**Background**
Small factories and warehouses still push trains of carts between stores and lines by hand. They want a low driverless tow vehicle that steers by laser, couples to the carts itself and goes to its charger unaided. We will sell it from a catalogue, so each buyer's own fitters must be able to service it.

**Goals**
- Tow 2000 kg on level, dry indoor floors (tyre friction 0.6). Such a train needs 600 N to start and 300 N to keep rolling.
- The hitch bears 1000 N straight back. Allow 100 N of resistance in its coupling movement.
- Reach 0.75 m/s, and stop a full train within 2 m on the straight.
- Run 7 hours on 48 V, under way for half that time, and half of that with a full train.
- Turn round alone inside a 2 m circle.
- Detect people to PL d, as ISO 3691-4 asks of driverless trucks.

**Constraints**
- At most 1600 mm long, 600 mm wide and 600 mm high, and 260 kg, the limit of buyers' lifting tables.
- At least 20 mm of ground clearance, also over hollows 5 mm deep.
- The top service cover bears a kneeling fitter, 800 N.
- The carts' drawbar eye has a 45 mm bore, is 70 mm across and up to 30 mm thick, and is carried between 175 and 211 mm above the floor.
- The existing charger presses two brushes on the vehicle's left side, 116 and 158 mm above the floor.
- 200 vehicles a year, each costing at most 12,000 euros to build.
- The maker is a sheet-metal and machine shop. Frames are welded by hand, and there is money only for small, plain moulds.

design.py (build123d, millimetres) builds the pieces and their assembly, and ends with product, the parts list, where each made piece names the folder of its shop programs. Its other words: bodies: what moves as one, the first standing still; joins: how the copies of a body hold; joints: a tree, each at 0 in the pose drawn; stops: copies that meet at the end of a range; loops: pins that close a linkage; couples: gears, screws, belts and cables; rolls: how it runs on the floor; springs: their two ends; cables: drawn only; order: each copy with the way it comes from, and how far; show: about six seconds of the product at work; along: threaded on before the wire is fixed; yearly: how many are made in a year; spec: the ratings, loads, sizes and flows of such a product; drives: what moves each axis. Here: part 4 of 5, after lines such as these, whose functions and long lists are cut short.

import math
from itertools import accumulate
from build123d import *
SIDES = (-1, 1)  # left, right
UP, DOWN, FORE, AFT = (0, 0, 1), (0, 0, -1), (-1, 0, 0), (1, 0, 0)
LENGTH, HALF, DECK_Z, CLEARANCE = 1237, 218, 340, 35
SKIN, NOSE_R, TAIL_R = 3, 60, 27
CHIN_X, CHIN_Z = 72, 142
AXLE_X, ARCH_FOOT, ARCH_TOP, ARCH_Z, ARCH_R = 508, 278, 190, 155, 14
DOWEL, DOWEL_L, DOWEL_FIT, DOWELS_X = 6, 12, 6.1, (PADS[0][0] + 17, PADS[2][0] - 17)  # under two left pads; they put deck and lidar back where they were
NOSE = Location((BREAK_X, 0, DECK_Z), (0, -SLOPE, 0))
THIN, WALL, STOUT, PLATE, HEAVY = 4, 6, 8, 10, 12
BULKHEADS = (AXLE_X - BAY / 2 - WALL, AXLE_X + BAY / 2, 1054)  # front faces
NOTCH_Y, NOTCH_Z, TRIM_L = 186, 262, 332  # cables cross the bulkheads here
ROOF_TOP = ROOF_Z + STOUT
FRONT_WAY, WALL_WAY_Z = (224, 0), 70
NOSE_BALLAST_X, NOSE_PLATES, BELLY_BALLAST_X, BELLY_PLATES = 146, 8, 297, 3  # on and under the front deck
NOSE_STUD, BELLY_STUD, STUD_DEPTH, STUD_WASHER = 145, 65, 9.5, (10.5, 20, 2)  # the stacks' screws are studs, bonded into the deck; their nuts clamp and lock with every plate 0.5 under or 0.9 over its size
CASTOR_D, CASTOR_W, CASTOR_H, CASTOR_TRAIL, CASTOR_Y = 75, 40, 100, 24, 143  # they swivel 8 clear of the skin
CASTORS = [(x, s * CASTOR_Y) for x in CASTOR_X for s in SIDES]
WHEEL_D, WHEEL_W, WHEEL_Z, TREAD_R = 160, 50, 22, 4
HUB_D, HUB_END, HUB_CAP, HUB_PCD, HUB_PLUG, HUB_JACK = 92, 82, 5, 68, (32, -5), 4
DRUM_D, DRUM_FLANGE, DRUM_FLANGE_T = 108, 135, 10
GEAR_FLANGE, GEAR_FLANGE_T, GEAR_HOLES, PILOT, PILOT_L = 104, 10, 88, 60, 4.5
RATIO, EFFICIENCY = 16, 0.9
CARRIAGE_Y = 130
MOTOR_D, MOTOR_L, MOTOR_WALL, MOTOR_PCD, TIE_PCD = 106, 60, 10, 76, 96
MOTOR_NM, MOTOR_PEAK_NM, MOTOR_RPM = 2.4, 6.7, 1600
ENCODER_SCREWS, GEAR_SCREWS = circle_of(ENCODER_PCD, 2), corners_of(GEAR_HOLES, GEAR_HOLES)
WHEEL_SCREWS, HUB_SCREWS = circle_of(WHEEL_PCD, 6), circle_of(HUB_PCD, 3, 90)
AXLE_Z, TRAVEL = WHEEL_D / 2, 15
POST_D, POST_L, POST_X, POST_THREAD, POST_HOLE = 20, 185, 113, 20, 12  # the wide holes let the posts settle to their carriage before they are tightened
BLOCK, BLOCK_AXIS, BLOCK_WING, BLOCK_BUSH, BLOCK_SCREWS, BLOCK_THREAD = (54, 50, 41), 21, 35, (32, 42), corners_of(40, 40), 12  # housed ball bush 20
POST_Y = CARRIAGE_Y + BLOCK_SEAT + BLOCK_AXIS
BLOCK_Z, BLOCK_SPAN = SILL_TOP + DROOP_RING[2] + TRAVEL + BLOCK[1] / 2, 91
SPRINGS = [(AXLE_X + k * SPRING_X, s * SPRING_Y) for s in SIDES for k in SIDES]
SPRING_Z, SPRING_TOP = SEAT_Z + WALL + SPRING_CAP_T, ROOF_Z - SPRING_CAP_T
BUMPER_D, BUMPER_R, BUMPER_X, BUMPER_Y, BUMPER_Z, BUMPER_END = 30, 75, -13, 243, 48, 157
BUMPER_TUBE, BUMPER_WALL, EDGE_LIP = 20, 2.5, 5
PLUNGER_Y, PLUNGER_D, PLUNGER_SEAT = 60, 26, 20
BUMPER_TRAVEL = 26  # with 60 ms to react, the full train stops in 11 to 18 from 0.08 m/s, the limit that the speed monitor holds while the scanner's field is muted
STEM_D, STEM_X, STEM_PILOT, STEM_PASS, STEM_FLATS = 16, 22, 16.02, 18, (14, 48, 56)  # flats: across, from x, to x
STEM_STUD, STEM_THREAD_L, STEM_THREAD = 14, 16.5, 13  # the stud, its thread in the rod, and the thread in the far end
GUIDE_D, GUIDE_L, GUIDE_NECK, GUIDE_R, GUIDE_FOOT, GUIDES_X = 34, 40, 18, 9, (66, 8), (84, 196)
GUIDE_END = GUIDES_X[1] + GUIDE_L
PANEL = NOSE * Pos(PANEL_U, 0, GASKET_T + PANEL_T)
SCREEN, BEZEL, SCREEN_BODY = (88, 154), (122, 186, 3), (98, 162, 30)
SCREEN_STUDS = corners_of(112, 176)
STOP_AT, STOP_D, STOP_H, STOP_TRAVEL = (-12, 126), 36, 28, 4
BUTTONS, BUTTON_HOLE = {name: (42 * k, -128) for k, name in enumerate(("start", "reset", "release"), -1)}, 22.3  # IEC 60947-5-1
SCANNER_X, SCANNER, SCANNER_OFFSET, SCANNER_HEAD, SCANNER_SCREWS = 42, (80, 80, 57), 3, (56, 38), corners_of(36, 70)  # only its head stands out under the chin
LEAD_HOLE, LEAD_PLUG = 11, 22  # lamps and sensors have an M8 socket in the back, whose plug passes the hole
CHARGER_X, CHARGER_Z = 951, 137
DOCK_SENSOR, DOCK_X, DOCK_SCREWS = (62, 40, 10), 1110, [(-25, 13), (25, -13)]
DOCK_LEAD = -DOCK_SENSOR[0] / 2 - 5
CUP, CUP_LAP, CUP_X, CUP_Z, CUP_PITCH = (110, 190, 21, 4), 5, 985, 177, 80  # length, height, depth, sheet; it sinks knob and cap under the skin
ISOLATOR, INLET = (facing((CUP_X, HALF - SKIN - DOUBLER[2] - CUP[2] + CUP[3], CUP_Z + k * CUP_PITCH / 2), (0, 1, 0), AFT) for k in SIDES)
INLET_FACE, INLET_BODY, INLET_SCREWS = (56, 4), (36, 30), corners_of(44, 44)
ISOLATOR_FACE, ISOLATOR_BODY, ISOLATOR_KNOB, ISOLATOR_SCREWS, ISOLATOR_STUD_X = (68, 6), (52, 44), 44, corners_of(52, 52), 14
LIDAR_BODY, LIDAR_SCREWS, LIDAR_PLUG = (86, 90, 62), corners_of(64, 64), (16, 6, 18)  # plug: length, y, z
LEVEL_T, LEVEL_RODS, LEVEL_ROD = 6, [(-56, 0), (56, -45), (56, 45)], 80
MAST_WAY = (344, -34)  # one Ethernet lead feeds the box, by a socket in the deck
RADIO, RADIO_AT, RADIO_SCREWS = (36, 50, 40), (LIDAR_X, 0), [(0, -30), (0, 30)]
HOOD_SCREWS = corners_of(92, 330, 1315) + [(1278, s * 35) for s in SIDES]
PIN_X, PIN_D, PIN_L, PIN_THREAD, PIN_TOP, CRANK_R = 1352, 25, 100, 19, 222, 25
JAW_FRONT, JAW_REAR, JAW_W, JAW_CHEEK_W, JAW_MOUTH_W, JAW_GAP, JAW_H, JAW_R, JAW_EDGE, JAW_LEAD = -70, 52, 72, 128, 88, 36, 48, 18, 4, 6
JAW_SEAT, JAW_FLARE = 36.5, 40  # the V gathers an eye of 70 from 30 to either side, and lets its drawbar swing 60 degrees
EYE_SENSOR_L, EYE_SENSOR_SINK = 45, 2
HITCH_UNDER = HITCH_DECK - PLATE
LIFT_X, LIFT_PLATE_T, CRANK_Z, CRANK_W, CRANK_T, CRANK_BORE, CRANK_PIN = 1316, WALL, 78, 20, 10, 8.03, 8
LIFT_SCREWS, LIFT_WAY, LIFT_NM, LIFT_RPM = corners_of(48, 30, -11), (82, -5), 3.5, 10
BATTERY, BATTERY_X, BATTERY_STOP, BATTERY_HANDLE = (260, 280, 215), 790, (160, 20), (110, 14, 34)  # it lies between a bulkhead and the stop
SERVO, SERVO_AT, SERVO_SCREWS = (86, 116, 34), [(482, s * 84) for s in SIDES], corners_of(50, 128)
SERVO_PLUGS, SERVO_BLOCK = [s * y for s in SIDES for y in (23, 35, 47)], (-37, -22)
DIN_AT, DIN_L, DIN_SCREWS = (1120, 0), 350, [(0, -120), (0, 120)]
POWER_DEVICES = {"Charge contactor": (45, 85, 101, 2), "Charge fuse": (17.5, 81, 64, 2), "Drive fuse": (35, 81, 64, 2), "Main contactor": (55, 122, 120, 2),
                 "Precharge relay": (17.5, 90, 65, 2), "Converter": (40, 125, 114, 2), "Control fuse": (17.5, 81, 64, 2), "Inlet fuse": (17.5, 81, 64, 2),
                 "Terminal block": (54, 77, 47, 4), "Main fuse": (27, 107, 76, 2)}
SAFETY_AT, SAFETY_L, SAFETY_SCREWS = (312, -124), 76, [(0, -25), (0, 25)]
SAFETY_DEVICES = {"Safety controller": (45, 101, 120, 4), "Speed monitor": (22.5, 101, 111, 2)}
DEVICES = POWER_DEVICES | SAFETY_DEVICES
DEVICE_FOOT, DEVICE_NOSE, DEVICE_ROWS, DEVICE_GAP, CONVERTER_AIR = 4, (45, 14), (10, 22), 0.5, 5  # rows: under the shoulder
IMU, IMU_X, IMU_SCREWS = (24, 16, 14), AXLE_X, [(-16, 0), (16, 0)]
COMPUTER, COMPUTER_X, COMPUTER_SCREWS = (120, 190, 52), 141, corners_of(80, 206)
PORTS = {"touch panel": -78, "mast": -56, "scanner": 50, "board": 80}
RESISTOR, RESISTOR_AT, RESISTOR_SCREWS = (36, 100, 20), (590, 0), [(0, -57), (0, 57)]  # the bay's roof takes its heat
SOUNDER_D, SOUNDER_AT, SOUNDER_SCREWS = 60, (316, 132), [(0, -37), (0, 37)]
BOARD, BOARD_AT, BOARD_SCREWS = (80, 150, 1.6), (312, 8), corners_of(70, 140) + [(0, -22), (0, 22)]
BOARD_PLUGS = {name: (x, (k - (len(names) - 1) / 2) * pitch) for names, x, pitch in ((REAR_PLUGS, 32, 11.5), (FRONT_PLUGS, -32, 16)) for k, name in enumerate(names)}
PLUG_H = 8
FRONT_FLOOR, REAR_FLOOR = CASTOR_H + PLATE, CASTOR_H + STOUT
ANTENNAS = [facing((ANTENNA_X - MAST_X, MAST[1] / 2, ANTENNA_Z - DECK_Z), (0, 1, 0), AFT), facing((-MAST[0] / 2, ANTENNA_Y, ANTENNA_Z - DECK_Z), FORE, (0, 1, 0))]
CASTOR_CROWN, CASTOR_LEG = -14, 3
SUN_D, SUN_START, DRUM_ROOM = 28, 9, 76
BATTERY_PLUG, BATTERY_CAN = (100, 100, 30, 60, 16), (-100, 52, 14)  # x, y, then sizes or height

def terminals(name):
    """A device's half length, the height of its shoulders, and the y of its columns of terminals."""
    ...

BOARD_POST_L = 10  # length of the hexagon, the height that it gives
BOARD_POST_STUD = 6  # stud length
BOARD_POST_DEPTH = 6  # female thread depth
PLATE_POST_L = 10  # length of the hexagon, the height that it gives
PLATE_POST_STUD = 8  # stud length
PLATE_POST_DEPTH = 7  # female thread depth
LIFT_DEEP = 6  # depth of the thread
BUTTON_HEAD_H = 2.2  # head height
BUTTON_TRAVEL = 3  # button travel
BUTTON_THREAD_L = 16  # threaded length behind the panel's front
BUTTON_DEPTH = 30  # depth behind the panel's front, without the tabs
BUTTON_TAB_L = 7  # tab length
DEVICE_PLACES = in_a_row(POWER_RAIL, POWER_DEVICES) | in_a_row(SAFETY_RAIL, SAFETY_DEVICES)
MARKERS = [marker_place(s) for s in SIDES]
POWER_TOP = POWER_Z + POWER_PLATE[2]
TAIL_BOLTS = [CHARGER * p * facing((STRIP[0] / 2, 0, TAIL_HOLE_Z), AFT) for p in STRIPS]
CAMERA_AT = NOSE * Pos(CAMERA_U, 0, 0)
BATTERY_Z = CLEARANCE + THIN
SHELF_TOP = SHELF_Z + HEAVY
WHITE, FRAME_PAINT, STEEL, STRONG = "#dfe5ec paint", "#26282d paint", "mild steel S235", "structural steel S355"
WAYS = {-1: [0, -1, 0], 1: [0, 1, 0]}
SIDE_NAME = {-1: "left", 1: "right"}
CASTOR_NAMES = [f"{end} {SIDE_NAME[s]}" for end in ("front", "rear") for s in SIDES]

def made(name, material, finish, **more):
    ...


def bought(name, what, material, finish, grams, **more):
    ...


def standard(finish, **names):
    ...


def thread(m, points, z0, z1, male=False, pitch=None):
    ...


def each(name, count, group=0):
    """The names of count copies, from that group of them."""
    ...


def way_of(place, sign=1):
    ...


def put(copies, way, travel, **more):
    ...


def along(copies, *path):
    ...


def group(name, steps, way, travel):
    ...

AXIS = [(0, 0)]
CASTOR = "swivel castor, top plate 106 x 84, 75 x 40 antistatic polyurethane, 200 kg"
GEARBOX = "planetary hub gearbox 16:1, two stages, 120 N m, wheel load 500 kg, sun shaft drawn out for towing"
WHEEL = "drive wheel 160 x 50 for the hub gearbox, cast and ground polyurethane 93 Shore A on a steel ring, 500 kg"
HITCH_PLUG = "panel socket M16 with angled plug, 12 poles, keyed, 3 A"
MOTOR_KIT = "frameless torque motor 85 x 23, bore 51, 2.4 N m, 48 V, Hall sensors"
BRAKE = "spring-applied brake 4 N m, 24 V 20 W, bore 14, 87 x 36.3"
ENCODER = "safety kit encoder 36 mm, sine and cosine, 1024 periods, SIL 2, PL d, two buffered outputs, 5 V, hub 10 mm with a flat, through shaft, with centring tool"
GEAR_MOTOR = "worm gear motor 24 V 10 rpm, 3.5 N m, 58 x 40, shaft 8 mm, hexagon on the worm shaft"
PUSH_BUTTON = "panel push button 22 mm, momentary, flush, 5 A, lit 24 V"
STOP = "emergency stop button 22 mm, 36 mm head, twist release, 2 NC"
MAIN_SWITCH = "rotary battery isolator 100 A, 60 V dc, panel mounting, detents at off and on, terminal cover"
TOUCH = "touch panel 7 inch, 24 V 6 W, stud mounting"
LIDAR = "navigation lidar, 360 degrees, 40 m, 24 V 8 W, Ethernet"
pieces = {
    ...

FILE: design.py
    **made("Rotor shaft", "alloy steel 42CrMo4", "steel"), **made("Encoder plate", STEEL, "zinc steel"), **made("Motor cover", "PC-ABS V0", "black plastic"),
    **made("Bumper hoop", STEEL, "#2a272e paint"), **made("Bumper rod", STRONG, "#2a272e paint"), **made("Arm boss", STRONG, "#2a272e paint"),
    **made("Bumper guide", "aluminium 6061-T6", "black anodised aluminium"),
    **made("Charging insulator", "acetal (POM)", "#089a4c plastic"), **made("Contact strip", "copper", "copper"),
    **made("Lidar box", STEEL, WHITE), **made("Lidar base", STEEL, "zinc steel"),
    **made("Levelling plate", "aluminium 6061-T6", "black anodised aluminium"),
    **made("Hitch hood", STEEL, WHITE), **made("Pin sleeve", "steel C45", "blackened steel"),
    **made("Hitch jaw", STRONG, "#9a2430 paint", threads=[{"male": False, "d": 12, "pitch": 1, "from": [JAW_FRONT, 0, JAW_GAP / 2], "to": [-JAW_SEAT, 0, JAW_GAP / 2]}]),
    **made("Hitch pin", "alloy steel 42CrMo4", "steel"), **made("Yoke", "brass C360", "brass"), **made("Crank", "steel C45", "blackened steel"),
    **made("Battery strap", "galvanised steel DX51D", "zinc steel"), **made("Power plate", "galvanised steel DX51D", "zinc steel"),
    **made("Control board", "FR4", "green"),

    **standard("zinc steel", Castor_screw="ISO7380 M8x12", Shelf_screw=f"ROD M10x{NOSE_STUD}", Inlet_screw="ISO7380 M4x8",
               Guide_screw="ISO4762 M6x16", Rod_screw="ISO4762 M6x12", Hitch_switch_screw="ISO7380 M3x12",
               Lift_screw="ISO10642 M4x10", Clinch_nut="CLINCH M6", Terminal_screw="ISO4762 M5x12", Terminal_nut="ISO7040 M5", Scanner_screw="ISO7380 M4x10",
               Nose_bay_screw="ISO4762 M4x6", Resistor_screw="ISO4762 M4x8", Board_screw="ISO4762 M3x6", Plate_screw="ISO4762 M5x10", Servo_screw="ISO4762 M4x6",
               Foot_screw="ISO4762 M3x5", Rail_screw="ISO7380 M4x6", Strap_screw="ISO4762 M6x10", Screen_nut="ISO4032 M3", Base_screw="ISO4762 M4x8",
               Levelling_screw=f"ISO4017 M6x{LEVEL_ROD}", Levelling_nut="ISO4032 M6", Lidar_screw="ISO4762 M5x16", Ballast_screw=f"ROD M10x{BELLY_STUD}",
               Ballast_washer="ISO7089 M10", Ballast_nut="ISO7040 M10"),
    **standard("blackened steel", Block_screw="ISO4762 M6x20", Post_screw="ISO7380 M10x25", Sill_screw="ISO7380 M10x20",
               Shield_screw="ISO4762 M4x16", Brake_screw="ISO4762 M4x45", Encoder_screw="ISO4762 M3x6", Socket_screw="ISO4762 M3x8",
               Cover_screw="ISO4762 M4x60", Motor_screw="ISO10642 M5x20", Cap_screw="ISO7380 M5x8", Gearbox_screw="ISO4762 M8x20", Wheel_screw="ISO4762 M6x40",
               Crank_screw="ISO4026 M5x6", Sleeve_screw="ISO10642 M5x12", Yoke_screw="ISO4762 M8x35", Hitch_bolt="ISO4762 M12x20", Hood_screw="ISO7380 M6x10",
               Jaw_screw="ISO4762 M10x50", Insulator_screw="ISO4762 M6x16", Reflector_screw="ISO7380 M3x8", Box_screw="ISO7380 M4x8", Panel_screw="ISO7380 M4x10",
               Sensor_screw="ISO4762 M4x20", Insulator_washer="ISO7089 M6", Isolator_screw="ISO7380 M4x10"),
    **standard("stainless steel", Lens_screw="ISO7380 M3x10", Tail_lamp_screw="ISO7380 M3x10", Strip_screw="ISO10642 M4x16", Docking_screw="ISO7380 M3x10", Pad_screw="ISO10642 M8x25"),
    **standard("steel", Crank_pin="ISO2338 8x18", Deck_dowel=f"ISO2338 {DOWEL}x{DOWEL_L}", Front_bearing_inner="BEARING 6003", Front_bearing_outer="BEARING 6003",
               Rear_bearing_inner="BEARING 6002", Rear_bearing_outer="BEARING 6002"),

    **bought("Edge trim", "rubber edge trim for 6 mm plate", "rubber", "black rubber", 28),
    **bought("Frame grommet", "rubber grommet for a 40 mm hole, 40 x 34, 8 mm panel", "rubber", "black rubber", 10),
    **bought("Lead grommet", "rubber grommet for a 16 mm hole, 16 x 10, 6 mm panel", "rubber", "black rubber", 2),
    **bought("Small grommet", "rubber grommet for a 20 mm hole, 20 x 14, 10 mm panel", "rubber", "black rubber", 3),
    **bought("Strap pad", "self-adhesive foam strip 30 x 6, 200 long", "foam", "black rubber", 5),
    **bought("Panel spacer", "aluminium round spacer M4 x 2, plain, outside 7", "aluminium", "aluminium", 0.13),
    **bought("Steady rod", "hard-chromed ground rod 10 f7 x 130", "steel C45", "chrome", 80),
    **bought("Wave washer", "wave washer for preloading a 32 mm bearing, 0.3 thick, 2.4 high, 60 N at 1", "spring steel", "blackened steel", 0.5),
    **bought("Castor plate", CASTOR, "zinc steel", "zinc steel", 350), **bought("Castor fork", CASTOR, "zinc steel", "zinc steel", 330),
    **bought("Castor wheel", CASTOR, "polyurethane", "#26323c plastic", 260),
    **bought("Guide block", "housed linear ball bush 20, block 54 x 50 x 41, 882 N, static 1370 N", "aluminium", "black anodised aluminium", 255, threads=thread(6, BLOCK_SCREWS, 0, BLOCK_THREAD)),
    **bought("Guide post", f"hardened and ground shaft 20 h6 x {POST_L}, hard-chromed, both ends tapped M10", "hardened shaft steel", "chrome", 425,
             threads=thread(10, AXIS, 0, POST_THREAD) + thread(10, AXIS, POST_L, POST_L - POST_THREAD)),
    **bought("Droop ring", "rubber washer 20.5 x 38 x 6", "rubber NBR", "black rubber", 6),
    **bought("Pin bush", "wrapped composite bush 25 x 28 x 20", "bronze", "bronze", 19),
    **bought("Bump stop", "rubber buffer 30 x 30, stud M8 x 8", "rubber", "black rubber", 40, threads=thread(8, AXIS, 0, -STOUT, True)),
    **bought("Hub circlip", "shaft circlip DIN 471 14 x 1, groove 13.4 x 1.1", "spring steel", "blackened steel", 0.7, flexible=True),
    **bought("Motor socket", "flanged motor socket for a 16 mm hole, with gasket, keyed plug outside and inside, 19 poles, three of them for 15 A", "nickel brass", "black", 48),
    **bought("Wheel ring", WHEEL, "steel", "#6c8798 paint", 2300), **bought("Tread", WHEEL, "polyurethane", "#bdb83e plastic", 230),
    **bought("Key", "parallel key DIN6885 A 5 x 5 x 16, steel C45", "steel C45", "steel", 2.93),
    **bought("Stator", MOTOR_KIT, "laminated silicon steel", "steel", 291), **bought("Windings", MOTOR_KIT, "copper, potted", "copper", 174),
    **bought("Rotor", MOTOR_KIT, "steel ring with neodymium magnets", "nickel", 191),
    **bought("Brake", BRAKE, STEEL, "zinc steel", 820), **bought("Brake disc", BRAKE, "steel hub, aluminium disc with linings", "black", 80),
    **bought("Encoder", ENCODER, "PBT-GF30", "black plastic", 12), **bought("Encoder disc", ENCODER, "aluminium", "aluminium", 4),
    **bought("Gearbox carrier", GEARBOX, "steel", "blackened steel", 2300, threads=thread(8, GEAR_SCREWS, PLATE, PLATE + GEAR_FLANGE_T)),
    **bought("Gearbox sun", GEARBOX, "steel", "steel", 300), **bought("Gearbox bearing", GEARBOX, "steel", "steel", 150), **bought("Gearbox seal", GEARBOX, "rubber NBR", "black rubber", 25),
    **bought("Gearbox drum", GEARBOX, "steel", "#8f979c steel", 1480, threads=thread(6, WHEEL_SCREWS, WHEEL_Z + DRUM_FLANGE_T, WHEEL_Z) + thread(5, HUB_SCREWS, HUB_END, DRUM_ROOM)),
    **bought("Gearbox cap", "end cap of the hub gearbox, with grease plug", "steel", "#8f979c steel", 245),
    **bought("Bumper shaft", f"hardened and ground shaft {STEM_D} h6 x {GUIDE_END - STEM_X}, hard-chromed, stud M10 x {STEM_STUD}, other end tapped M6, spanner flats", "hardened shaft steel", "chrome", 340,
             threads=thread(10, AXIS, STEM_X - 3, STEM_X - STEM_STUD, True) + thread(6, AXIS, GUIDE_END, GUIDE_END - STEM_THREAD)),
    **bought("Bumper bush", "linear ball bush 16 x 28 x 37, sealed, 774 N, static 1180 N", "bearing steel", "steel", 69),
    **bought("Arm screw", "shoulder screw ISO 7379 8 x 10, M6, 12.9", "alloy steel", "blackened steel", 11.1, threads=thread(6, AXIS, -2.6, -11, True)),
    **bought("Bumper cap", "rubber end cap for 20 mm tube", "rubber", "black rubber", 17),
    **bought("Safety edge", "pressure-sensitive safety edge to ISO 13856-2, clip-on profile 30 for 20 mm tube, 8.2 kilohm, trips at 50 N", "rubber EPDM", "#2a272e rubber", 210),
    **bought("Rod washer", "extra large washer ISO 7094 M6, 6.6 x 22 x 2", "zinc steel", "zinc steel", 5.4),
    **bought("Drawbar sensor", "photoelectric sensor M12 x 45, 24 V PNP, background cut off at 20 mm", "nickel brass", "black", 25,
             threads=thread(12, AXIS, JAW_FRONT + JAW_SEAT + EYE_SENSOR_SINK, 8, True, 1)),
    **bought("Sensor nut", "lock nut M12 x 1", "nickel brass", "nickel", 4, threads=thread(12, AXIS, 0, 4, pitch=1)),
    **bought("Proximity switch", "inductive proximity switch 26 x 10 x 10, 24 V PNP, 4 mm range on all metals", "PBT-GF30", "#e07818 plastic", 10),
    **bought("Lift gearbox", GEAR_MOTOR, "zinc alloy", "zinc alloy", 230, threads=thread(4, LIFT_SCREWS, 0, -LIFT_DEEP)), **bought("Lift motor", GEAR_MOTOR, "nickel steel", "nickel", 160),
    **bought("Lift motor tags", GEAR_MOTOR, "brass", "brass", 0.22), **bought("Lift shaft", GEAR_MOTOR, "steel", "steel", 18.7),
    **bought("Hitch socket", HITCH_PLUG, "PA6", "black plastic", 12, threads=thread(16, AXIS, 0, -10, True)), **bought("Cable elbow", HITCH_PLUG, "PA6", "black plastic", 24),
    **bought("Lock nut", "lock nut M16 x 1.5", "PA6", "black plastic", 2, threads=thread(16, AXIS, 0, 5)),
    **bought("Corner lamp", "flexible LED strip lamp, amber, 24 V 1.5 W, self-adhesive, M8 plug", "silicone", "#ffe9b0 plastic", 6),
    **bought("Tail lamp", "LED marker lamp, red, 24 V 1.5 W, M8 plug", "PC", "#ff4a4a plastic", 30),
    **bought("Tail reflector", "screw-on reflector 120 x 34, red", "acrylic", "#c4142e plastic", 25),
    **bought("Corner reflector", "screw-on corner reflector 88 x 22, amber", "acrylic", "#c9a32c plastic", 12),
    **bought("Docking sensor", "infrared docking transceiver, 24 V 1 W, M8 plug", "ABS", "#c4c2bd plastic", 35),
    **bought("Obstacle scanner", "safety laser scanner, type 3, PL d, two OSSD outputs, field sets switched by two-channel inputs, 3 m stop field, 24 V 6 W", "aluminium", "black paint", 650, threads=thread(4, SCANNER_SCREWS, 0, 10)),
    **bought("Braking resistor", "braking resistor 4.7 ohm 100 W in an aluminium case, 3 kJ a stop", "aluminium", "aluminium", 170),
    **bought("Front sensor", "time-of-flight obstacle sensor, 24 V 2 W, M8 plug", "aluminium", "#4a424a paint", 70),
    **bought("Computer", "fanless industrial computer, 24 V 25 W, three Ethernet ports, two of them powered, CAN", "aluminium", "black anodised aluminium", 1400),
    **bought("Sounder", "voice sounder, 24 V 3 W", "ABS", "black plastic", 110),
    **bought("Board post", "male-female hexagon standoff M3 x 10 + 6, 5.5 across flats, brass", "brass", "brass", 2.23,
             threads=thread(3, AXIS, -0.75, -BOARD_POST_STUD, True) + thread(3, AXIS, BOARD_POST_L, BOARD_POST_L - BOARD_POST_DEPTH)),
    **bought("Plate post", "male-female hexagon standoff M5 x 10 + 8, 8 across flats, brass", "brass", "brass", 4.8,
             threads=thread(5, AXIS, -1.2, -PLATE_POST_STUD, True) + thread(5, AXIS, PLATE_POST_L, PLATE_POST_L - PLATE_POST_DEPTH)),
    **bought("Servo drive", "servo drive 48 V, 15 A, 45 A peak, CANopen, two-channel safe torque off, wired stop input with its own ramp, brake chopper, brake output with its own 24 V input", "aluminium", "black anodised aluminium", 480),
    **bought("Inertial sensor", "inertial sensor, 24 V 0.5 W, CAN", "aluminium", "#c0281e paint", 20),
    **bought("Mounting rail", f"top-hat rail EN 60715 35 x 7.5, {DIN_L} long", "zinc steel", "zinc steel", 115),
    **bought("Safety rail", f"top-hat rail EN 60715 35 x 7.5, {SAFETY_L} long", "zinc steel", "zinc steel", 25),
    **bought("Isolator", MAIN_SWITCH, "PA6-GF30 V0", "black plastic", 190), **bought("Isolator knob", MAIN_SWITCH, "PA6-GF30 V0", "#c8163a plastic", 18),
    **bought("Isolator cover", MAIN_SWITCH, "PA6-GF30 V0", "black plastic", 16),
    **bought("Charging socket", "two-pole charging socket 40 A, 60 V dc, with two pilot contacts that any plug opens, keyed, touch-proof, with cap", "PA6-GF30 V0", "dark grey plastic", 90),
    **bought("Main fuse", "fuse 50 A, 80 V dc, in a holder for top-hat rail", "PA6-GF30 V0", "light grey plastic", 190),
    **bought("Drive fuse", "two fuses 25 A, 80 V dc, in a holder for top-hat rail", "PA6-GF30 V0", "light grey plastic", 140),
    **bought("Charge fuse", "fuse 32 A, 80 V dc, in a holder for top-hat rail", "PA6-GF30 V0", "light grey plastic", 70),
    **bought("Inlet fuse", "fuse 32 A, 80 V dc, in a holder for top-hat rail", "PA6-GF30 V0", "light grey plastic", 70),
    **bought("Precharge relay", "precharge relay with a 47 ohm resistor, 24 V coil, for top-hat rail", "PA6 V0", "dark grey plastic", 90),
    **bought("Control fuse", "fuse 10 A, 80 V dc, in a holder for top-hat rail", "PA6-GF30 V0", "light grey plastic", 70),
    **bought("Main contactor", "dc contactor 80 A, 24 V coil, mirror contact, 55 x 122 x 120, for top-hat rail", "PA6-GF30 V0", "dark grey plastic", 930),
    **bought("Charge contactor", "dc contactor 50 A, 24 V coil, 45 x 85 x 101, for top-hat rail", "PA6-GF30 V0", "dark grey plastic", 540),
    **bought("Terminal block", "two-pole distribution terminal block 100 A, for top-hat rail", "PA6 V0", "#2a5fb0 plastic", 150),
    **bought("Converter", "dc converter 48 V to 24 V, 240 W, fused outputs, 40 x 125 x 114, for top-hat rail", "aluminium", "aluminium", 760),
    **bought("Safety controller", "safety controller, PL e, ten two-channel inputs, one for 8.2 kilohm, six safe outputs 24 V 2 A, six signal outputs, 45 x 101 x 120, for top-hat rail", "PA6 V0", "#e8c416 plastic", 300),
    **bought("Speed monitor", "two-axis safe speed monitor for that controller, PL e, sine and cosine inputs: limited speed, direction, stop ramp, standstill, 22.5 x 101 x 111, for top-hat rail",
             "PA6 V0", "#e8c416 plastic", 130),
    **bought("Battery", "lithium iron phosphate battery pack 48 V 40 Ah, steel case with two handles, with protection board and thermistors", "steel", "#24456e paint", 23000),
    **bought("Touch panel", TOUCH, "ABS", "#c9c9cc plastic", 480, threads=thread(3, SCREEN_STUDS, 0, -8, True)), **bought("Screen", TOUCH, "glass", "#4e4a50 glass", 50),
    **bought("Stop button", STOP, "PA6", "light grey plastic", 42, threads=thread(22, AXIS, 0, -19, True)), **bought("Stop head", STOP, "PA6", "#c8163a plastic", 14),
    **bought("Push button", PUSH_BUTTON, "stainless steel 304", "stainless steel", 28.8, threads=thread(22, AXIS, 0, -BUTTON_THREAD_L, True, 1)),
    **bought("Button cap", PUSH_BUTTON, "stainless steel 304", "stainless steel", 4.8),
    **bought("Button nut", PUSH_BUTTON, "nickel brass", "nickel", 5, threads=thread(22, AXIS, -2, -5, pitch=1)),
    **bought("Panel nut", "panel nut M22 x 1.5", "brass", "nickel", 5, threads=thread(22, AXIS, 0, 4)),
    **bought("Lidar", LIDAR, "aluminium", "#b4b8c0 paint", 620, threads=thread(5, LIDAR_SCREWS, 0, 12)),
    **bought("Lidar window", LIDAR, "PC", "black plastic", 110), **bought("Lidar cap", LIDAR, "aluminium", "#3f86c0 paint", 70),
    **bought("Radio", "wireless LAN client with a four-port powered Ethernet switch, two antenna sockets, 24 V 4 W", "aluminium", "dark grey paint", 120),
    **bought("Antenna", "dome antenna 2.4 and 5 GHz, 46 x 14, stud M16, coaxial lead with plug", "ASA", "black plastic", 40, threads=thread(16, AXIS, 0, -12, True)),
    **bought("Deck socket", "RJ45 panel coupler M22", "PA6", "black plastic", 16, threads=thread(22, AXIS, 0, -20, True)),
    **bought("Service socket", "sealed RJ45 panel socket M22 with screw cap", "PA6", "black plastic", 22, threads=thread(22, AXIS, 0, -20, True)),
}

bodies = {"chassis": ["Battery floor-1"], "bumper": ["Bumper hoop-1", "Safety edge-1", *(c for n in ("Bumper cap", "Bumper rod", "Arm boss", "Arm screw", "Bumper shaft", "Rod washer", "Rod screw") for c in each(n, 2))],
          "crank": ["Lift shaft-1", "Crank-1", "Crank pin-1", "Crank screw-1"], "hitch pin": ["Hitch pin-1", "Yoke-1", "Yoke screw-1"], "stop head": ["Stop head-1"],
          "isolator knob": ["Isolator knob-1"]}

joints = [
    {"name": "hitch crank", "type": "hinge", "on": "chassis", "moves": "crank", "at": [LIFT_X, 0, CRANK_Z], "axis": list(FORE), "range": [0, 180]},
    {"name": "hitch pin", "type": "slide", "on": "chassis", "moves": "hitch pin", "at": [PIN_X, 0, HITCH_UNDER], "axis": list(DOWN), "range": [0, 2 * CRANK_R]},
    {"name": "bumper", "type": "slide", "on": "chassis", "moves": "bumper", "at": [(GUIDES_X[0] + GUIDE_END) / 2, -PLUNGER_Y, BUMPER_Z], "axis": list(AFT), "range": [0, BUMPER_TRAVEL]},
    {"name": "stop button", "type": "slide", "on": "chassis", "moves": "stop head", "at": list((PANEL * Pos(*STOP_AT)).position), "axis": way_of(PANEL, -1), "range": [0, STOP_TRAVEL]},
    {"name": "isolator", "type": "hinge", "on": "chassis", "moves": "isolator knob", "at": list(ISOLATOR.position), "axis": WAYS[1], "range": [0, 90],
     "holds_by": ["Isolator-1", "Isolator knob-1"]},
]
stops = [{"joint": "bumper", "at": 0, "between": ["Rod washer-1", "Bumper guide-3"]}, {"joint": "bumper", "at": BUMPER_TRAVEL, "between": ["Bumper rod-1", "Front wall-1"]}]
# The bridge holds the hitch motor to its rated current. It has no brake: its worm locks itself
# The vehicle first backs until the eye lies in its seat, so the pin never moves under the pull
drives = [{"joint": "hitch crank", "by": ["Lift gearbox-1", "Lift shaft-1"], "rated": LIFT_NM, "peak": LIFT_NM, "speed": 6 * LIFT_RPM, "brake": True}]
springs = [{"copy": f"Bumper spring-{k + 1}", "from": ["chassis", [CHIN_X, s * PLUNGER_Y, BUMPER_Z]], "to": ["bumper", [PLUNGER_SEAT, s * PLUNGER_Y, BUMPER_Z]]} for k, s in enumerate(SIDES)]
couples, rolling = [], []
for k, name in enumerate(BUTTONS):
    bodies[f"{name} button"] = each("Button cap", 1, k)
    joints.append({"name": f"{name} button", "type": "slide", "on": "chassis", "moves": f"{name} button", "at": list((PANEL * Pos(*BUTTONS[name], BUTTON_HEAD_H)).position),
                   "axis": way_of(PANEL, -1), "range": [0, BUTTON_TRAVEL]})

CROSS_PLATES = ["Chin-1", "Nose top-1", "Front wall-1", "Front deck-1", "Front bulkhead-1", "Bay roof-1", "Bulkhead-1", "Battery floor-1", "Riser-1", "Rear deck-1", "Pull plate-1"]
# Every screw in metal is set with medium-strength thread locker, which no join names
joins = [[a, b, "weld"] for a, others in {  # MAG fillets; the skin's seams and those under the deck are chamfered and dressed flush
    "Front bulkhead-1": ["Ledge-1", "Bay roof-1", "Front deck-1", *each("Deck rail", 2)], "Bulkhead-1": ["Ledge-2", "Bay roof-1", "Battery floor-1", *each("Deck rail", 2)],
    "Riser-1": ["Battery floor-1", "Rear deck-1"], "Front wall-1": ["Front deck-1"],
    "Pull plate-1": ["Rear deck-1", *each("Pull gusset", 2)], "Rear deck-1": each("Pull gusset", 2), "Battery stop-1": ["Battery floor-1"],
    "Left skin-1": ["Deck rail-1", *CROSS_PLATES, "Right skin-1"], "Right skin-1": ["Deck rail-2", *CROSS_PLATES, "Skin doubler-1"], "Skin doubler-1": ["Isolator cup-1"],
    "Hitch top-1": ["Hitch back-1", *each("Hitch gusset", 2), "Lift plate-1"], "Hitch back-1": each("Hitch gusset", 2), "Lift plate-1": each("Hitch gusset", 2),
    "Bumper hoop-1": each("Bumper rod", 2) + each("Arm boss", 2), "Carriage-1": each("Spring seat", 2), "Carriage-2": each("Spring seat", 2, 1)}.items() for b in others]
joins += [["Edge trim-1", "Front bulkhead-1", "glue"], ["Edge trim-2", "Bulkhead-1", "glue"]] + [[f"Bumper bush-{k + 1}", c, "glue"] for k, c in enumerate(each("Bumper guide", 4))]
joins += [[f"{name}-1", rail, "snap"] for rail, devices in (("Mounting rail-1", POWER_DEVICES), ("Safety rail-1", SAFETY_DEVICES)) for name in devices]
joins += [[c, "Deck rail-1", "press"] for c in each("Deck dowel", 2)] + [[c, f"Sill-{k % 2 + 1}", "glue"] for k, c in enumerate(each("Droop ring", 4))]
joins += [[c, "Bumper hoop-1", "glue"] for c in ["Safety edge-1", *each("Bumper cap", 2)]] + [[c, "Pin sleeve-1", "press"] for c in each("Pin bush", 2)]
joins += [[c, "Left skin-1", "press"] for c in each("Clinch nut", 2)] + [[f"Strap pad-{k}", f"Battery strap-{k}", "glue"] for k in (1, 2)]
joins += [["Crank pin-1", "Crank-1", "press"]]  # lift plate and yoke shut it in as well
joins += [["Isolator cover-1", "Isolator-1", "snap"], ["Screen-1", "Touch panel-1", "glue"], ["Steady rod-1", "Hitch top-1", "glue"], ["Corner lamp-1", "Left skin-1", "glue"], ["Corner lamp-2", "Right skin-1", "glue"]]

order = [
    {"put": ["Battery floor-1"]}, put("Battery stop-1", UP, 30), put("Bulkhead-1", FORE, 20), put("Riser-1", AFT, 20), put(["Ledge-2", "Bay roof-1"], FORE, 20),
    *group("front bulkhead", [{"put": ["Front bulkhead-1"]}, put("Ledge-1", AFT, 20)], FORE, 20), put("Front deck-1", FORE, 20), put("Front wall-1", FORE, 20),
    put("Rear deck-1", AFT, 20), put("Pull plate-1", AFT, 30), put(each("Pull gusset", 2), UP, 230), put(each("Deck rail", 2), UP, 20),
    *group("left side", [{"put": ["Left skin-1"]}, put(each("Clinch nut", 2), WAYS[1], 230)], WAYS[-1], 230),
    *group("right side", [{"put": ["Right skin-1"]}, put("Skin doubler-1", WAYS[-1], 230), put("Isolator cup-1", WAYS[-1], 230)], WAYS[1], 230),
    put("Chin-1", DOWN, 120), put("Nose top-1", way_of(NOSE), 60),
    put(each("Deck dowel", 2), UP, 20), put(each("Edge trim", 2), UP, 100), put([*each("Frame grommet", 2), "Small grommet-1"], UP, 20), put("Lead grommet-1", FORE, 20),
    put(each("Ballast screw", 2), DOWN, 90), *(put(c, DOWN, 80) for c in each("Ballast plate", BELLY_PLATES)), put(each("Ballast washer", 2), DOWN, 50), put(each("Ballast nut", 2), DOWN, 50),
]

for k, name in enumerate(CASTOR_NAMES):
    x, y = CASTORS[k]
    bodies[f"{name} fork"], bodies[f"{name} roller"] = each("Castor fork", 1, k), each("Castor wheel", 1, k)
    joints += [{"name": f"{name} swivel", "type": "hinge", "on": "chassis", "moves": f"{name} fork", "at": [x, y, CASTOR_H + CASTOR_CROWN], "axis": list(UP)},
               {"name": f"{name} castor", "type": "hinge", "on": f"{name} fork", "moves": f"{name} roller", "at": [x + CASTOR_TRAIL, y, CASTOR_D / 2], "axis": WAYS[-1]}]
    rolling.append([f"{name} castor", f"Castor wheel-{k + 1}"])
    order.append(put([f"Castor {part}-{k + 1}" for part in ("plate", "fork", "wheel")], DOWN, 110))
order += [put(each("Castor screw", 16), DOWN, 110), put(each("Bump stop", 2), DOWN, 230), put(each("Guide post", 4), DOWN, 220), put(each("Post screw", 4), UP, 120)]

for k, s in enumerate(SIDES):
    side, out, inward = SIDE_NAME[s], WAYS[s], WAYS[-s]

    def own(*names, count=1):
        return [c for name in names for c in each(name, count, k)]

    front_key, brake_key = own("Key", count=2)
    bodies[f"{side} carriage"] = (own("Carriage", "Motor housing", "Stator", "Windings", "Front bearing outer", "Rear bearing outer", "Wave washer", "End shield", "Brake",
                                      "Encoder plate", "Encoder", "Motor cover", "Gearbox carrier", "Gearbox seal")
                                  + own("Spring seat", "Encoder screw", "Motor socket", "Gearbox bearing", count=2) + each("Spring cap", 2, 2 + k) + own("Brake screw", "Cover screw", count=3)
                                  + own("Guide block", "Shield screw", "Socket screw", "Motor screw", "Gearbox screw", count=4) + own("Block screw", count=16))
    bodies[f"{side} wheel"] = own("Gearbox drum", "Gearbox cap", "Wheel ring", "Tread") + own("Cap screw", count=3) + own("Wheel screw", count=6)
    bodies[f"{side} rotor"] = own("Rotor shaft", "Rotor", "Front bearing inner", "Rear bearing inner", "Brake disc", "Hub circlip", "Encoder disc", "Gearbox sun") + [front_key, brake_key]
    axle = {"type": "hinge", "on": f"{side} carriage", "axis": WAYS[-1]}
    joints += [{"name": f"{side} suspension", "type": "slide", "on": "chassis", "moves": f"{side} carriage", "at": [AXLE_X - POST_X, s * POST_Y, BLOCK_Z], "axis": list(UP), "range": [-TRAVEL, TRAVEL]},
               {"name": f"{side} wheel", "moves": f"{side} wheel", "at": [AXLE_X, s * (CARRIAGE_Y + WHEEL_Z + WHEEL_W / 2), AXLE_Z], **axle},
               {"name": f"{side} rotor", "moves": f"{side} rotor", "at": [AXLE_X, s * (CARRIAGE_Y - MOTOR_L / 2), AXLE_Z], **axle}]
    stops += [{"joint": f"{side} suspension", "at": TRAVEL, "between": own("Carriage", "Bump stop")},
              {"joint": f"{side} suspension", "at": -TRAVEL, "between": [own("Guide block", count=4)[k], own("Droop ring", count=2)[0]]}]
    couples.append({"follows": f"{side} rotor", "drive": f"{side} wheel", "ratio": -RATIO, "between": own("Gearbox sun", "Gearbox drum"), "unit": True})
    drives.append({"joint": f"{side} wheel", "by": own("Stator", "Rotor"), "rated": int(MOTOR_NM * RATIO * EFFICIENCY), "peak": int(MOTOR_PEAK_NM * RATIO * EFFICIENCY),
                   "speed": 6 * MOTOR_RPM / RATIO, "brake": True})
    springs += [{"copy": c, "from": ["chassis", [*at, SPRING_TOP]], "to": [f"{side} carriage", [*at, SPRING_Z]]} for c, at in zip(own("Wheel spring", count=2), SPRINGS[2 * k:])]
    rolling.append([f"{side} wheel", *own("Tread")])
    joins += [[*own(a, b), how] for a, b, how in (
        ("Stator", "Motor housing", "glue"), ("Rotor", "Rotor shaft", "glue"),
        ("Front bearing inner", "Rotor shaft", "press"), ("Rear bearing inner", "Rotor shaft", "press"), ("Front bearing outer", "Motor housing", "press"),
        ("Rear bearing outer", "End shield", "glue"), ("Encoder disc", "Rotor shaft", "glue"), ("Hub circlip", "Rotor shaft", "snap"))]
    joins += [[c, *own("Rotor shaft"), "press"] for c in (front_key, brake_key)]
    motor = [{"put": own("Motor housing")}, put(own("Stator", "Windings"), inward, 60),
             # The sockets go on while the housing is open; the leads are plugged into them and laced to the windings
             *(put(c, way, 15) for n, way in enumerate((FORE, AFT)) for c in (each("Motor socket", 1, 2 * k + n), each("Socket screw", 2, 2 * k + n))),
             put(own("Front bearing inner", "Front bearing outer"), inward, 70),
             *group(f"{side} rotor set", [{"put": own("Rotor shaft")}, put(own("Rotor"), inward, 110), put(own("Rear bearing inner", "Rear bearing outer"), inward, 70)], inward, 110),
             put(own("Wave washer"), inward, 70), put(own("End shield"), inward, 70), put(own("Shield screw", count=4), inward, 30), put([front_key, brake_key], FORE, 15),
             put(own("Brake disc"), inward, 60), put(own("Hub circlip"), inward, 40), put(own("Brake"), inward, 60),
             put(own("Encoder plate"), inward, 20), put(own("Brake screw", count=3), inward, 60),
             put(own("Encoder", "Encoder disc"), inward, 20), put(own("Encoder screw", count=2), inward, 20), put(own("Motor cover"), inward, 60),
             put(own("Cover screw", count=3), inward, 70)]
    module = [{"put": own("Carriage")}, put(own("Spring seat", count=2), UP, 70), put(own("Guide block", count=4), out, 20), put(own("Block screw", count=16), inward, 30),
              *group(f"{side} motor", motor, inward, 50), put(own("Motor screw", count=4), out, 40),
              put(own("Gearbox carrier", "Gearbox sun", "Gearbox seal", "Gearbox drum") + own("Gearbox bearing", count=2), out, 40),
              put(own("Gearbox screw", count=4), inward, 130), put(own("Gearbox cap"), out, 10), put(own("Cap screw", count=3), out, 15),
              put(own("Wheel ring", "Tread"), out, 70), put(own("Wheel screw", count=6), out, 60),
              put(each("Spring cap", 2, 2 + k), UP, 70), put(own("Wheel spring", count=2), UP, 70), put(own("Spring cap", count=2), UP, 20)]
    order += group(f"{side} drive", module, DOWN, 240)

hitch = [{"put": ["Hitch top-1"]}, put("Hitch back-1", DOWN, 20), put("Lift plate-1", DOWN, 130), put(each("Hitch gusset", 2), DOWN, 130),
         along(["Lift gearbox-1", "Lift motor-1", "Lift motor tags-1", "Lift shaft-1"], (-20, 0, 0), (0, 0, -80)), put(each("Lift screw", 4), AFT, 80), put(each("Proximity switch", 2), AFT, 80), put(each("Hitch switch screw", 4), AFT, 80),
         *group("crank set", [{"put": ["Crank-1"]}, put("Crank pin-1", AFT, 20)], AFT, 80), put("Crank screw-1", WAYS[-1], 12),
         *group("sleeve", [{"put": ["Pin sleeve-1"]}, put("Pin bush-1", UP, 25), put("Pin bush-2", DOWN, 25)], UP, 60), put(each("Sleeve screw", 4), UP, 20),
         put("Yoke-1", AFT, 70), put("Steady rod-1", UP, 140), put("Hitch pin-1", UP, 70), put("Yoke screw-1", DOWN, 110),
         put("Lead grommet-2", AFT, 20), put("Small grommet-2", UP, 20)]
bumper = [{"put": ["Bumper hoop-1"]}, put(each("Bumper rod", 2), AFT, 20), put("Arm boss-1", WAYS[1], 20), put("Arm boss-2", WAYS[-1], 20), put(each("Bumper shaft", 2), AFT, 50),
          put("Safety edge-1", FORE, 180), put(each("Bumper cap", 2), AFT, 30), put(each("Bumper spring", 2), AFT, 230)]
panel = [{"put": ["Control panel-1"]}, put(["Touch panel-1", "Screen-1"], way_of(PANEL), 40), put(each("Screen nut", 4), way_of(PANEL, -1), 40),
         put(["Stop button-1", "Stop head-1"], way_of(PANEL), 55), put(each("Push button", 3) + each("Button cap", 3), way_of(PANEL), 45),
         put(["Panel nut-1", *each("Button nut", 3)], way_of(PANEL, -1), 55)]
power = [{"put": ["Power plate-1"]}, put([*each("Servo drive", 2), "Inertial sensor-1"], UP, 20), put([*each("Servo screw", 8), *each("Foot screw", 2)], UP, 50)]
order += [
    # The body is let down on its wheels to load the springs, and the sills then go on
    put(each("Droop ring", 4), DOWN, 30), put(each("Sill", 2), DOWN, 30), put([*each("Sill screw", 4), *each("Post screw", 4, 1)], DOWN, 40),
    *group("hitch", hitch, AFT, 30), put(each("Hitch bolt", 4), AFT, 160), put(["Hitch socket-1", "Cable elbow-1"], AFT, 20), put("Lock nut-1", FORE, 20),
    put("Hitch hood-1", UP, 320), put(each("Hood screw", len(HOOD_SCREWS)), UP, 20),
    *group("jaw", [{"put": ["Hitch jaw-1"]}, put("Drawbar sensor-1", FORE, 50), put("Sensor nut-1", FORE, 20)], UP, 60), put(each("Jaw screw", 2), UP, 60),
    *(step for k in range(1, 5) for step in group(f"guide {k}", [{"put": [f"Bumper guide-{k}"]}, put(f"Bumper bush-{k}", FORE, 45)], DOWN, 80)), put(each("Guide screw", 8), DOWN, 90),
    *group("bumper set", bumper, FORE, 260), put(each("Rod washer", 2), AFT, 20), put(each("Rod screw", 2), AFT, 30),
    *(along(f"Arm screw-{k + 1}", (0, -22 * s, 0), (0, 0, -40)) for k, s in enumerate(SIDES)),
    put("Corner lamp-1", WAYS[-1], 70), put("Corner lamp-2", WAYS[1], 70), put("Left lens-1", (-1, -1, 0), 40), put("Right lens-1", (-1, 1, 0), 40),
    put("Lens screw-1", WAYS[-1], 20), put("Lens screw-3", WAYS[1], 20), put(["Lens screw-2", "Lens screw-4"], FORE, 20),
    put([*each("Tail lamp", 2), "Tail reflector-1"], AFT, 30), put([*each("Tail lamp screw", 4), *each("Reflector screw", 2)], AFT, 20),
    *(put(c, way_of(MARKERS[k]), 20) for k in (0, 1) for c in (each("Corner reflector", 1, k), each("Reflector screw", 2, k + 1))),
    put(["Charging insulator-1", "Docking sensor-1"], WAYS[-1], 30), put(each("Contact strip", 2), WAYS[-1], 70), put(each("Insulator washer", 2), WAYS[-1], 30),
    put([*each("Strip screw", 4), *each("Insulator screw", 2), *each("Docking screw", 2)], WAYS[-1], 30),
    *(along(f"Terminal {name}-{k + 1}", way_of(TAIL_BOLTS[k], out), (0, 40, 0), (0, 0, 260)) for k in (0, 1) for name, out in (("screw", 15), ("nut", -15))),
    along("Obstacle scanner-1", (0, 0, 42), (95, 0, 0), (0, 0, 200)), put(each("Scanner screw", 4), DOWN, 150), put("Front sensor-1", way_of(NOSE), 30), put(each("Sensor screw", 2), way_of(NOSE), 40),
    put(each("Shelf screw", 2), UP, 250), *(put(c, UP, 250) for c in [*each("Ballast plate", BELLY_PLATES + NOSE_PLATES)[BELLY_PLATES:], "Computer shelf-1"]),
    put(each("Ballast washer", 2, 1), UP, 150), put(each("Ballast nut", 2, 1), UP, 150),
    put(["Braking resistor-1", "Computer-1", "Sounder-1", *each("Board post", 6)], UP, 250), put("Control board-1", UP, 250),
    put([*each("Nose bay screw", 6), *each("Resistor screw", 2), *each("Board screw", 6)], UP, 250),
    put(each("Plate post", 4), UP, 130), *group("drive plate", power, UP, 110), put(each("Plate screw", 4), UP, 110),
    put(["Mounting rail-1", "Safety rail-1"], UP, 250), put(each("Rail screw", 4), UP, 250), *(put(f"{name}-1", UP, 250) for name in DEVICES),
    put(["Isolator-1", "Isolator knob-1", "Charging socket-1"], WAYS[1], 90), put([*each("Isolator screw", 4), *each("Inlet screw", 4)], WAYS[1], 20),
    along("Isolator cover-1", (0, -40, 0), (0, 0, 250)),  # the lugs are tightened from the empty battery bay
    put("Battery-1", UP, 310), *(step for k in (1, 2) for step in group(f"strap {k}", [{"put": [f"Battery strap-{k}"]}, put(f"Strap pad-{k}", DOWN, 210)], UP, 310)),
    put(each("Strap screw", 4), UP, 310),
    put("Panel gasket-1", way_of(NOSE), 20), put(each("Panel spacer", 6), way_of(NOSE), 20), *group("panel", panel, way_of(PANEL), 70), put(each("Panel screw", 6), way_of(PANEL), 20),
    *group("deck", [{"put": ["Deck-1"]}, put("Deck socket-1", UP, 30), put("Panel nut-4", DOWN, 30)], UP, 30),
    put(each("Deck pad", 6), UP, 20), put(each("Pad screw", 6), UP, 40),
    *group("stand", [{"put": ["Lidar base-1"]}, put(each("Levelling screw", 3), DOWN, 90), put(each("Levelling nut", 3), UP, 90)], UP, 20),
    put(each("Base screw", 4), UP, 40), put("Radio-1", UP, 40), put(each("Foot screw", 2, 1), UP, 60), put(each("Levelling nut", 3, 1), UP, 40),
    *group("lidar", [{"put": ["Levelling plate-1"]}, put(["Lidar-1", "Lidar window-1", "Lidar cap-1"], UP, 20), put(each("Lidar screw", 4), DOWN, 30)], UP, 40),
    put(each("Levelling nut", 3, 2), UP, 110),
    *group("box", [{"put": ["Lidar box-1"]}, put(each("Service socket", 2), AFT, 30), put(["Panel nut-2", "Panel nut-3"], FORE, 30),
                   *(put(f"{name}-{k + n}", way_of(p, out), 20) for k, p in enumerate(ANTENNAS) for name, n, out in (("Antenna", 1, 1), ("Lock nut", 2, -1)))], UP, 180),
    put(each("Box screw", 2), WAYS[-1], 20), put(each("Box screw", 2, 1), WAYS[1], 20),
]


# ---------------------------------------------------------------- cables

# Rails
#   48 V, 20 A, 54 A peak   battery > 50 A fuse > isolator > terminal block > main contactor, 10 mm2 > a 25 A fuse for each servo drive, 6 mm2.
#                           The precharge relay fills the drives' capacitors through 47 ohm before the contactor closes; the left drive's chopper feeds the braking resistor
#   48 V, 30 A              charging strips > charge contactor > 32 A fuse > terminal block; 6 mm2; dead until the docking sensor sees the charger
#   48 V, 30 A              charging socket > its own 32 A fuse > the battery's side of the isolator; 6 mm2. With the isolator off, a hand charger feeds only the pack
#   24 V, 10 A              terminal block > 10 A fuse > converter > safety controller (and speed monitor, scanner), control board
#   24 V, twice 3 A         on the control board, one fuse for computer > touch panel, radio > lidar, and one for the board and its other plugs
#   24 V, switched          safe outputs of the safety controller: each drive's two torque-off inputs and brake supply, the hitch bridge, contactor and precharge coils
#   3.3 V, 0.5 A            on the control board;  5 V, 0.2 A from each servo drive, for its encoder and Hall sensors
# Drivers and inputs
#   wheel motors, 10 A, 27 A peak   their servo drives, 3 x 2.5 mm2 and Hall wires     brakes, 0.85 A   the drives' brake outputs, from the switched supply
#   wheel encoders                  one shielded lead to the drive, one to the speed monitor
#   hitch motor, held to 1.2 A      bridge on the control board, from the switched supply
#   lamps, sounder, charge coil     switches on the control board
#   stop button, scanner's two OSSDs, safety edge, charging socket's pilot, reset and brake release buttons, contactor's mirror contact, speed monitor   inputs of the safety controller
#   each drive's stop input, scanner's field inputs   signal outputs of the safety controller
#   start button, both pin switches, drawbar sensor, docking sensor, front sensor   inputs of the control board
#   scanner, touch panel, radio   Ethernet to the computer;  lidar, two service sockets   Ethernet to the radio's switch;  two antennas   coaxial leads to the radio
#   CAN   battery - control board and computer - right drive - left drive - inertial sensor
# Stops: the control board is told of them, but none passes through it or through the bus
#   Speed     The monitor reads both wheels, and the controller sets the scanner's field by it. The field is muted, and the vehicle reverses, only under 0.08 m/s.
#             In bends the limit is 0.3 m/s. Any wheel over its limit takes torque and brake supply from both drives.
#   Scanner   The controller opens the drives' stop inputs, and they ramp down by themselves at 0.25 m/s2: 1.6 m from 0.84 m/s, in a field of 3 m.
#             At standstill, or as soon as the monitor finds a wheel off that ramp, both lose torque and the brakes fall.
#   Edge, stop button   Both drives lose torque and the brakes fall at once. Only the stop button also drops the contactor.
#   Pilot     While a plug is in the charging socket the drives have no torque and the brakes stay on; the reset button ends that.
#   Every stop cuts the hitch, which has its supply at standstill only.

RED, BLACK, ORANGE, GREY, VIOLET, GREEN = (f"{colour} plastic" for colour in ("red", "black", "#e07818", "grey", "#6a3fa0", "#2f8f4e"))


def cable(d, finish, *corners, start="chassis", rest="chassis", radius=None):
    """Straight runs between corners, which are rounded; the first run lies on the body start."""
    points = [Vector(c) for c in corners]
    ways = [(b - a).normalized() for a, b in zip(points, points[1:])]
    marks = [(points[0], ways[0])]
    for p, a, b in zip(points[1:], ways, ways[1:]):
        back = (radius or 3.5 * d) * math.tan(math.radians(a.get_angle(b)) / 2)
        marks += [(p - a * back, a), (p + b * back, b)]
    marks.append((points[-1], ways[-1]))
    return {"d": d, "finish": finish, "through": [[start if k < 2 else rest, list(p), list(way)] for k, (p, way) in enumerate(marks)]}


def lead(point, way, length):
    """The corners of a lead that leaves its terminal straight."""
    return [Vector(point), Vector(point) + Vector(way) * length]


def terminal(name, end, column, length, row=0):
    """In a device's end; -1 is the front of the rear rail, and the right side of the safety rail."""
    (l, shoulder, columns), place = terminals(name), DEVICE_PLACES[name]
    return lead((place * Pos(end * (l - 4), columns[column], shoulder - DEVICE_ROWS[row])).position, Plane(place).x_dir * end, length)


def ahead(name, column, x, row=0):
    """A terminal in the front of the rear rail, and the corner straight ahead of it at x."""
    start = terminal(name, -1, column, 0, row)[0]
    return [start, Vector(x, start.Y, start.Z)]


def upper(name, end, column, z):
    """A terminal in a device's shoulder, and the corner plumb over it at z."""
    l, shoulder, columns = terminals(name)
    return at_height([(DEVICE_PLACES[name] * Pos(end * (l - 9), columns[column], shoulder - 4)).position], z)


def board_plug(name, length):
    x, y = BOARD_PLUGS[name]
    return lead((BOARD_AT[0] + x, BOARD_AT[1] + y, FRONT_FLOOR + BOARD_POST_L + BOARD[2] + PLUG_H), UP, length)


def port(name, length):
    return lead((COMPUTER_X + COMPUTER[0] / 2 + PLUG_H, PORTS[name], SHELF_TOP + COMPUTER[2] / 2), AFT, length)


def servo_plug(side, k, length):
    return lead((SERVO_AT[0][0] - SERVO[0] / 2 - PLUG_H, side * (SERVO_AT[1][1] + SERVO_PLUGS[k]), POWER_TOP + SERVO[2] / 2), FORE, length)


def servo_block(y, end, length):
    return lead((SERVO_AT[0][0] + SERVO_BLOCK[end > 0], y, SUPPLY_Z), (end, 0, 0), length)


def under(place, u, y, z, length):
    return lead((place * Pos(u, y, z)).position, way_of(place, -1), length)


def lane(column, row):
    """y and z of a lane along the right wall, through the bulkheads' notches."""
    return NOTCH_Y - 28 + 7 * column, NOTCH_Z + 11 + 7 * row


def duct(column, row, end):
    """Up from the nose bay, and along a lane to x = end."""
    x, (y, z) = BULKHEADS[0] - 14 - 7 * row, lane(column, row)
    return [(x, y, 220), (x, y, z), (end, y, z)]


def at_height(corners, z):
    """The corners, and one more plumb over the last."""
    return [*corners, Vector(corners[-1].X, corners[-1].Y, z)]


def link(d, finish, a, b, **more):
    """From one lead's terminal to another's."""
    return cable(d, finish, *a, *b[::-1], **more)


def from_battery(side, name, column):
    """From the back of the battery's plug to a terminal."""
    x, y, l, w, h = BATTERY_PLUG
    start = lead((BATTERY_X + x + l / 2, y + side * w / 4, BATTERY_Z + BATTERY[2] + h / 2), AFT, 45)
    return [*start, *upper(name, -1, column, start[0].Z)[::-1]]


def to_isolator(start, stud):
    """From a terminal, and down to a lug."""
    lug = Vector(CUP_X + stud * ISOLATOR_STUD_X, ISOLATOR.position.Y - ISOLATOR_BODY[1] - 6, ISOLATOR.position.Z + 8)
    return [*start, *at_height([lug], start[-1].Z)[::-1]]


def to_drive(start, k, y):
    """From a terminal up to a lane along the left wall, clear of the battery, and across to a drive."""
    wall, turn = -lane(k, 0)[0], BULKHEADS[1] - 12 - 9 * k
    return [*start, (start[-1].X, wall, SUPPLY_Z), (turn, wall, SUPPLY_Z), *servo_block(y, 1, turn - SERVO_AT[0][0] - SERVO_BLOCK[1])[::-1]]


def from_safety(row, *end):
    """From the safety controller across the nose bay, along a lane, and on by the corners end."""
    y, z = lane(0, row)
    start = upper("Safety controller", -1, 4 - row, z)
    return [*start, (start[0].X, y, z), (Vector(end[0]).X, y, z), *end]


def down_to(name, column, row):
    """From the height of a lane down to a terminal in a front shoulder."""
    return upper(name, -1, column, lane(0, row)[1])[::-1]


SUPPLY_Z = POWER_TOP + SERVO[2] + 10
TAIL_POSTS = [(p * Pos(0, 0, 5)).position for p in TAIL_BOLTS]
INLET_POSTS = [INLET.position + (x, -INLET_BODY[1], z) for x, z in ((-7, -2), (7, -2), (0, 9))]  # plus, minus, pilot
SCANNER_TOP = CHIN_Z + SKIN + SCANNER[2]
RESISTOR_END = Vector(RESISTOR_AT[0], RESISTOR_AT[1] - RESISTOR[1] / 2, ROOF_TOP + 12)
CAN_PLUG = Vector(BATTERY_X + BATTERY_CAN[0], BATTERY_CAN[1], BATTERY_Z + BATTERY[2] + BATTERY_CAN[2])
SAFETY_FEED, TAIL_TURN = ahead("Converter", 1, 1040), 1185
cables = [
    # The terminal block's columns 0 and 1 are plus, 2 and 3 minus. The main contactor's column 1 is its pole, and 0 its coil; each drive's fuse is a column with its own feed
    cable(6.5, RED, *from_battery(1, "Main fuse", 1)), cable(6.5, BLACK, *from_battery(-1, "Terminal block", 3)),
    cable(6.5, RED, *to_isolator(upper("Main fuse", 1, 0, 240), 1)), cable(6.5, RED, *to_isolator(upper("Terminal block", -1, 1, 203), -1)),
    link(6.5, RED, ahead("Terminal block", 1, 1030), ahead("Main contactor", 1, 1030)),
    link(6.5, RED, upper("Main contactor", 1, 1, 250), upper("Drive fuse", 1, 0, 250)),
    link(6.5, RED, terminal("Main contactor", 1, 1, 28), terminal("Drive fuse", 1, 1, 48)),
    cable(5, RED, *to_drive(ahead("Drive fuse", 1, 996), 0, 72)), cable(5, BLACK, *to_drive(ahead("Terminal block", 2, 1012), 1, 60)),
    cable(5, RED, *to_drive(ahead("Drive fuse", 0, 1004), 2, -60)), cable(5, BLACK, *to_drive(ahead("Terminal block", 3, 1020), 3, -72)),
    link(3, RED, ahead("Main contactor", 1, 1044, 1), ahead("Precharge relay", 0, 1044)),
    link(3, RED, terminal("Main contactor", 1, 1, 20, 1), terminal("Precharge relay", 1, 0, 36)),
    link(5, BLACK, servo_block(-110, 1, RESISTOR_END.X - SERVO_AT[0][0] - SERVO_BLOCK[1]), lead(RESISTOR_END, WAYS[-1], 60)),
    link(5, RED, ahead("Terminal block", 0, 1052, 1), ahead("Charge fuse", 1, 1052, 1)),
    link(5, RED, upper("Charge fuse", 1, 1, 225), upper("Charge contactor", 1, 0, 225)),
    link(5, RED, ahead("Charge contactor", 0, TAIL_POSTS[1].X - 30), lead(TAIL_POSTS[1], FORE, 30)),
    cable(5, BLACK, *ahead("Terminal block", 3, TAIL_POSTS[0].X + 22, 1), (TAIL_POSTS[0].X + 22, -120, 123), *lead(TAIL_POSTS[0], AFT, 22)[::-1]),
    link(5, RED, lead(INLET_POSTS[0], WAYS[-1], 81), upper("Inlet fuse", -1, 1, INLET_POSTS[0].Z)),
    link(5, RED, terminal("Inlet fuse", 1, 1, 36), terminal("Main fuse", 1, 0, 23)),
    link(5, BLACK, lead(INLET_POSTS[1], WAYS[-1], 43), upper("Terminal block", -1, 2, INLET_POSTS[1].Z)),
    link(3, RED, ahead("Terminal block", 0, 1066), ahead("Control fuse", 0, 1066)), link(3, RED, upper("Control fuse", 1, 0, 232), upper("Converter", 1, 1, 232)),
    link(3, BLACK, upper("Terminal block", 1, 2, 242), upper("Converter", 1, 0, 242)),
    cable(3, GREY, *from_safety(1, *lead(INLET_POSTS[2], WAYS[-1], 14)[::-1])),
    cable(4, GREY, *from_safety(2, *at_height(SAFETY_FEED, lane(0, 2)[1])[::-1])),
    cable(3, GREY, *from_safety(3, *down_to("Precharge relay", 1, 3))), cable(4, GREY, *from_safety(4, *down_to("Main contactor", 0, 4))),
    *(cable(d, finish, *board_plug(plug, 40), *duct(1, row, end[0].X), *end)
      for d, finish, plug, row, end in ((5, BLACK, "supply", 2, down_to("Converter", 0, 2)), (4, GREY, "charge coil", 4, down_to("Charge contactor", 1, 4)))),
    # Torque off, stop input and brake supply, one cable to each drive
    *(cable(4, GREY, *start, (SERVO_AT[0][0] + SERVO_BLOCK[0] - out, start[1].Y, start[1].Z), *servo_block(y, -1, out)[::-1])
      for start, y, out in ((upper("Safety controller", 1, 3, SUPPLY_Z), -100, 48), (upper("Safety controller", 1, 2, SUPPLY_Z + 14), 100, 35))),
    link(4, GREY, terminal("Safety controller", -1, 2, 20, 1), terminal("Speed monitor", -1, 1, 20, 1)),
    link(4, GREY, board_plug("safety", 20), terminal("Safety controller", -1, 3, 60)),
    cable(4, RED, *board_plug("hitch supply", 28), (292, -36, 170), *terminal("Safety controller", -1, 0, 20, 1)[::-1]),
    cable(4, GREY, *under(PANEL, *STOP_AT, -47, 24), (250, 128, 242), *terminal("Safety controller", -1, 2, 165)[::-1]),
    cable(4, GREY, *lead((SCANNER_X, 20, SCANNER_TOP), UP, 28), (SCANNER_X + 10, 112, SCANNER_TOP + 28), (250, 116, 223), *terminal("Safety controller", -1, 1, 160)[::-1]),
    cable(3.5, GREY, *lead((BUMPER_X + EDGE_LIP, -30, BUMPER_Z + 12), AFT, 20), (20, 25, 56), (52, 30, WALL_WAY_Z), (52, 0, WALL_WAY_Z), (FRONT_WAY[0], 0, WALL_WAY_Z), (*FRONT_WAY, 188),
          *terminal("Safety controller", -1, 1, 92, 1)[::-1], start="bumper", radius=11),
    *(link(3.5, GREY, under(PANEL, *BUTTONS[name], -BUTTON_DEPTH - BUTTON_TAB_L, 22), upper("Safety controller", 1, 1 - k, 256 + 12 * k)) for k, name in enumerate(("reset", "release"))),
    cable(3.5, GREY, *under(PANEL, *BUTTONS["start"], -BUTTON_DEPTH - BUTTON_TAB_L, 35), (225, -118, 232), *board_plug("start", 50)[::-1]),
    cable(5, VIOLET, *board_plug("drives", 40), *duct(0, 0, 385), *servo_plug(1, 4, 46)[::-1]),
    link(5, VIOLET, servo_block(50, -1, 22), servo_block(-50, -1, 22)),
    link(4, VIOLET, at_height(lead((IMU_X - IMU[0] / 2, 0, POWER_TOP + 8), FORE, 18), SUPPLY_Z), servo_block(-44, 1, 18)),
    cable(4, VIOLET, *board_plug("battery", 40), *duct(1, 5, CAN_PLUG.X), *at_height([CAN_PLUG], lane(1, 5)[1])[::-1]),
    link(5, VIOLET, board_plug("computer", 70), port("board", 40)),
    cable(3.5, GREY, *board_plug("sounder", 24), (262, -20, 154), *at_height(lead((SOUNDER_AT[0] - SOUNDER_D / 2, SOUNDER_AT[1], FRONT_FLOOR + 15), FORE, 14), 154)[::-1]),
    cable(4, GREY, *board_plug("front sensor", 125), (230, 112, 255), (60, 108, 245), *under(CAMERA_AT, 0, 0, -LEAD_PLUG, 30)[::-1]),
    cable(5, GREEN, *at_height(port("touch panel", 30), 305), (PANEL * Pos(SCREEN_BODY[0] / 2, -60, -SCREEN_BODY[2] / 2)).position),
    cable(5, GREEN, *at_height(port("scanner", 22), 282), (SCANNER_X + 10, 30, 275), (SCANNER_X + 10, 30, SCANNER_TOP)),
    cable(4, GREY, *board_plug("docking", 40), *duct(2, 5, DOCK_X + DOCK_LEAD), *at_height(lead((DOCK_X + DOCK_LEAD, LEAD_PLUG - HALF, CHARGER_Z), WAYS[1], 16), lane(2, 5)[1])[::-1]),
    # The lead to the deck hangs in a loop, so the deck can be raised 300 mm and unplugged
    cable(5, GREEN, *port("mast", 30), (239, -195, 244), (239, -195, 135), (256, -70, 135), (256, -70, 262), (*MAST_WAY, 262), (*MAST_WAY, DECK_Z - 20)),
    cable(5, GREEN, (*MAST_WAY, DECK_Z + 12), (*MAST_WAY, DECK_Z + 34), (RADIO_AT[0] - RADIO[0] / 2, -18, DECK_Z + 34)),
]
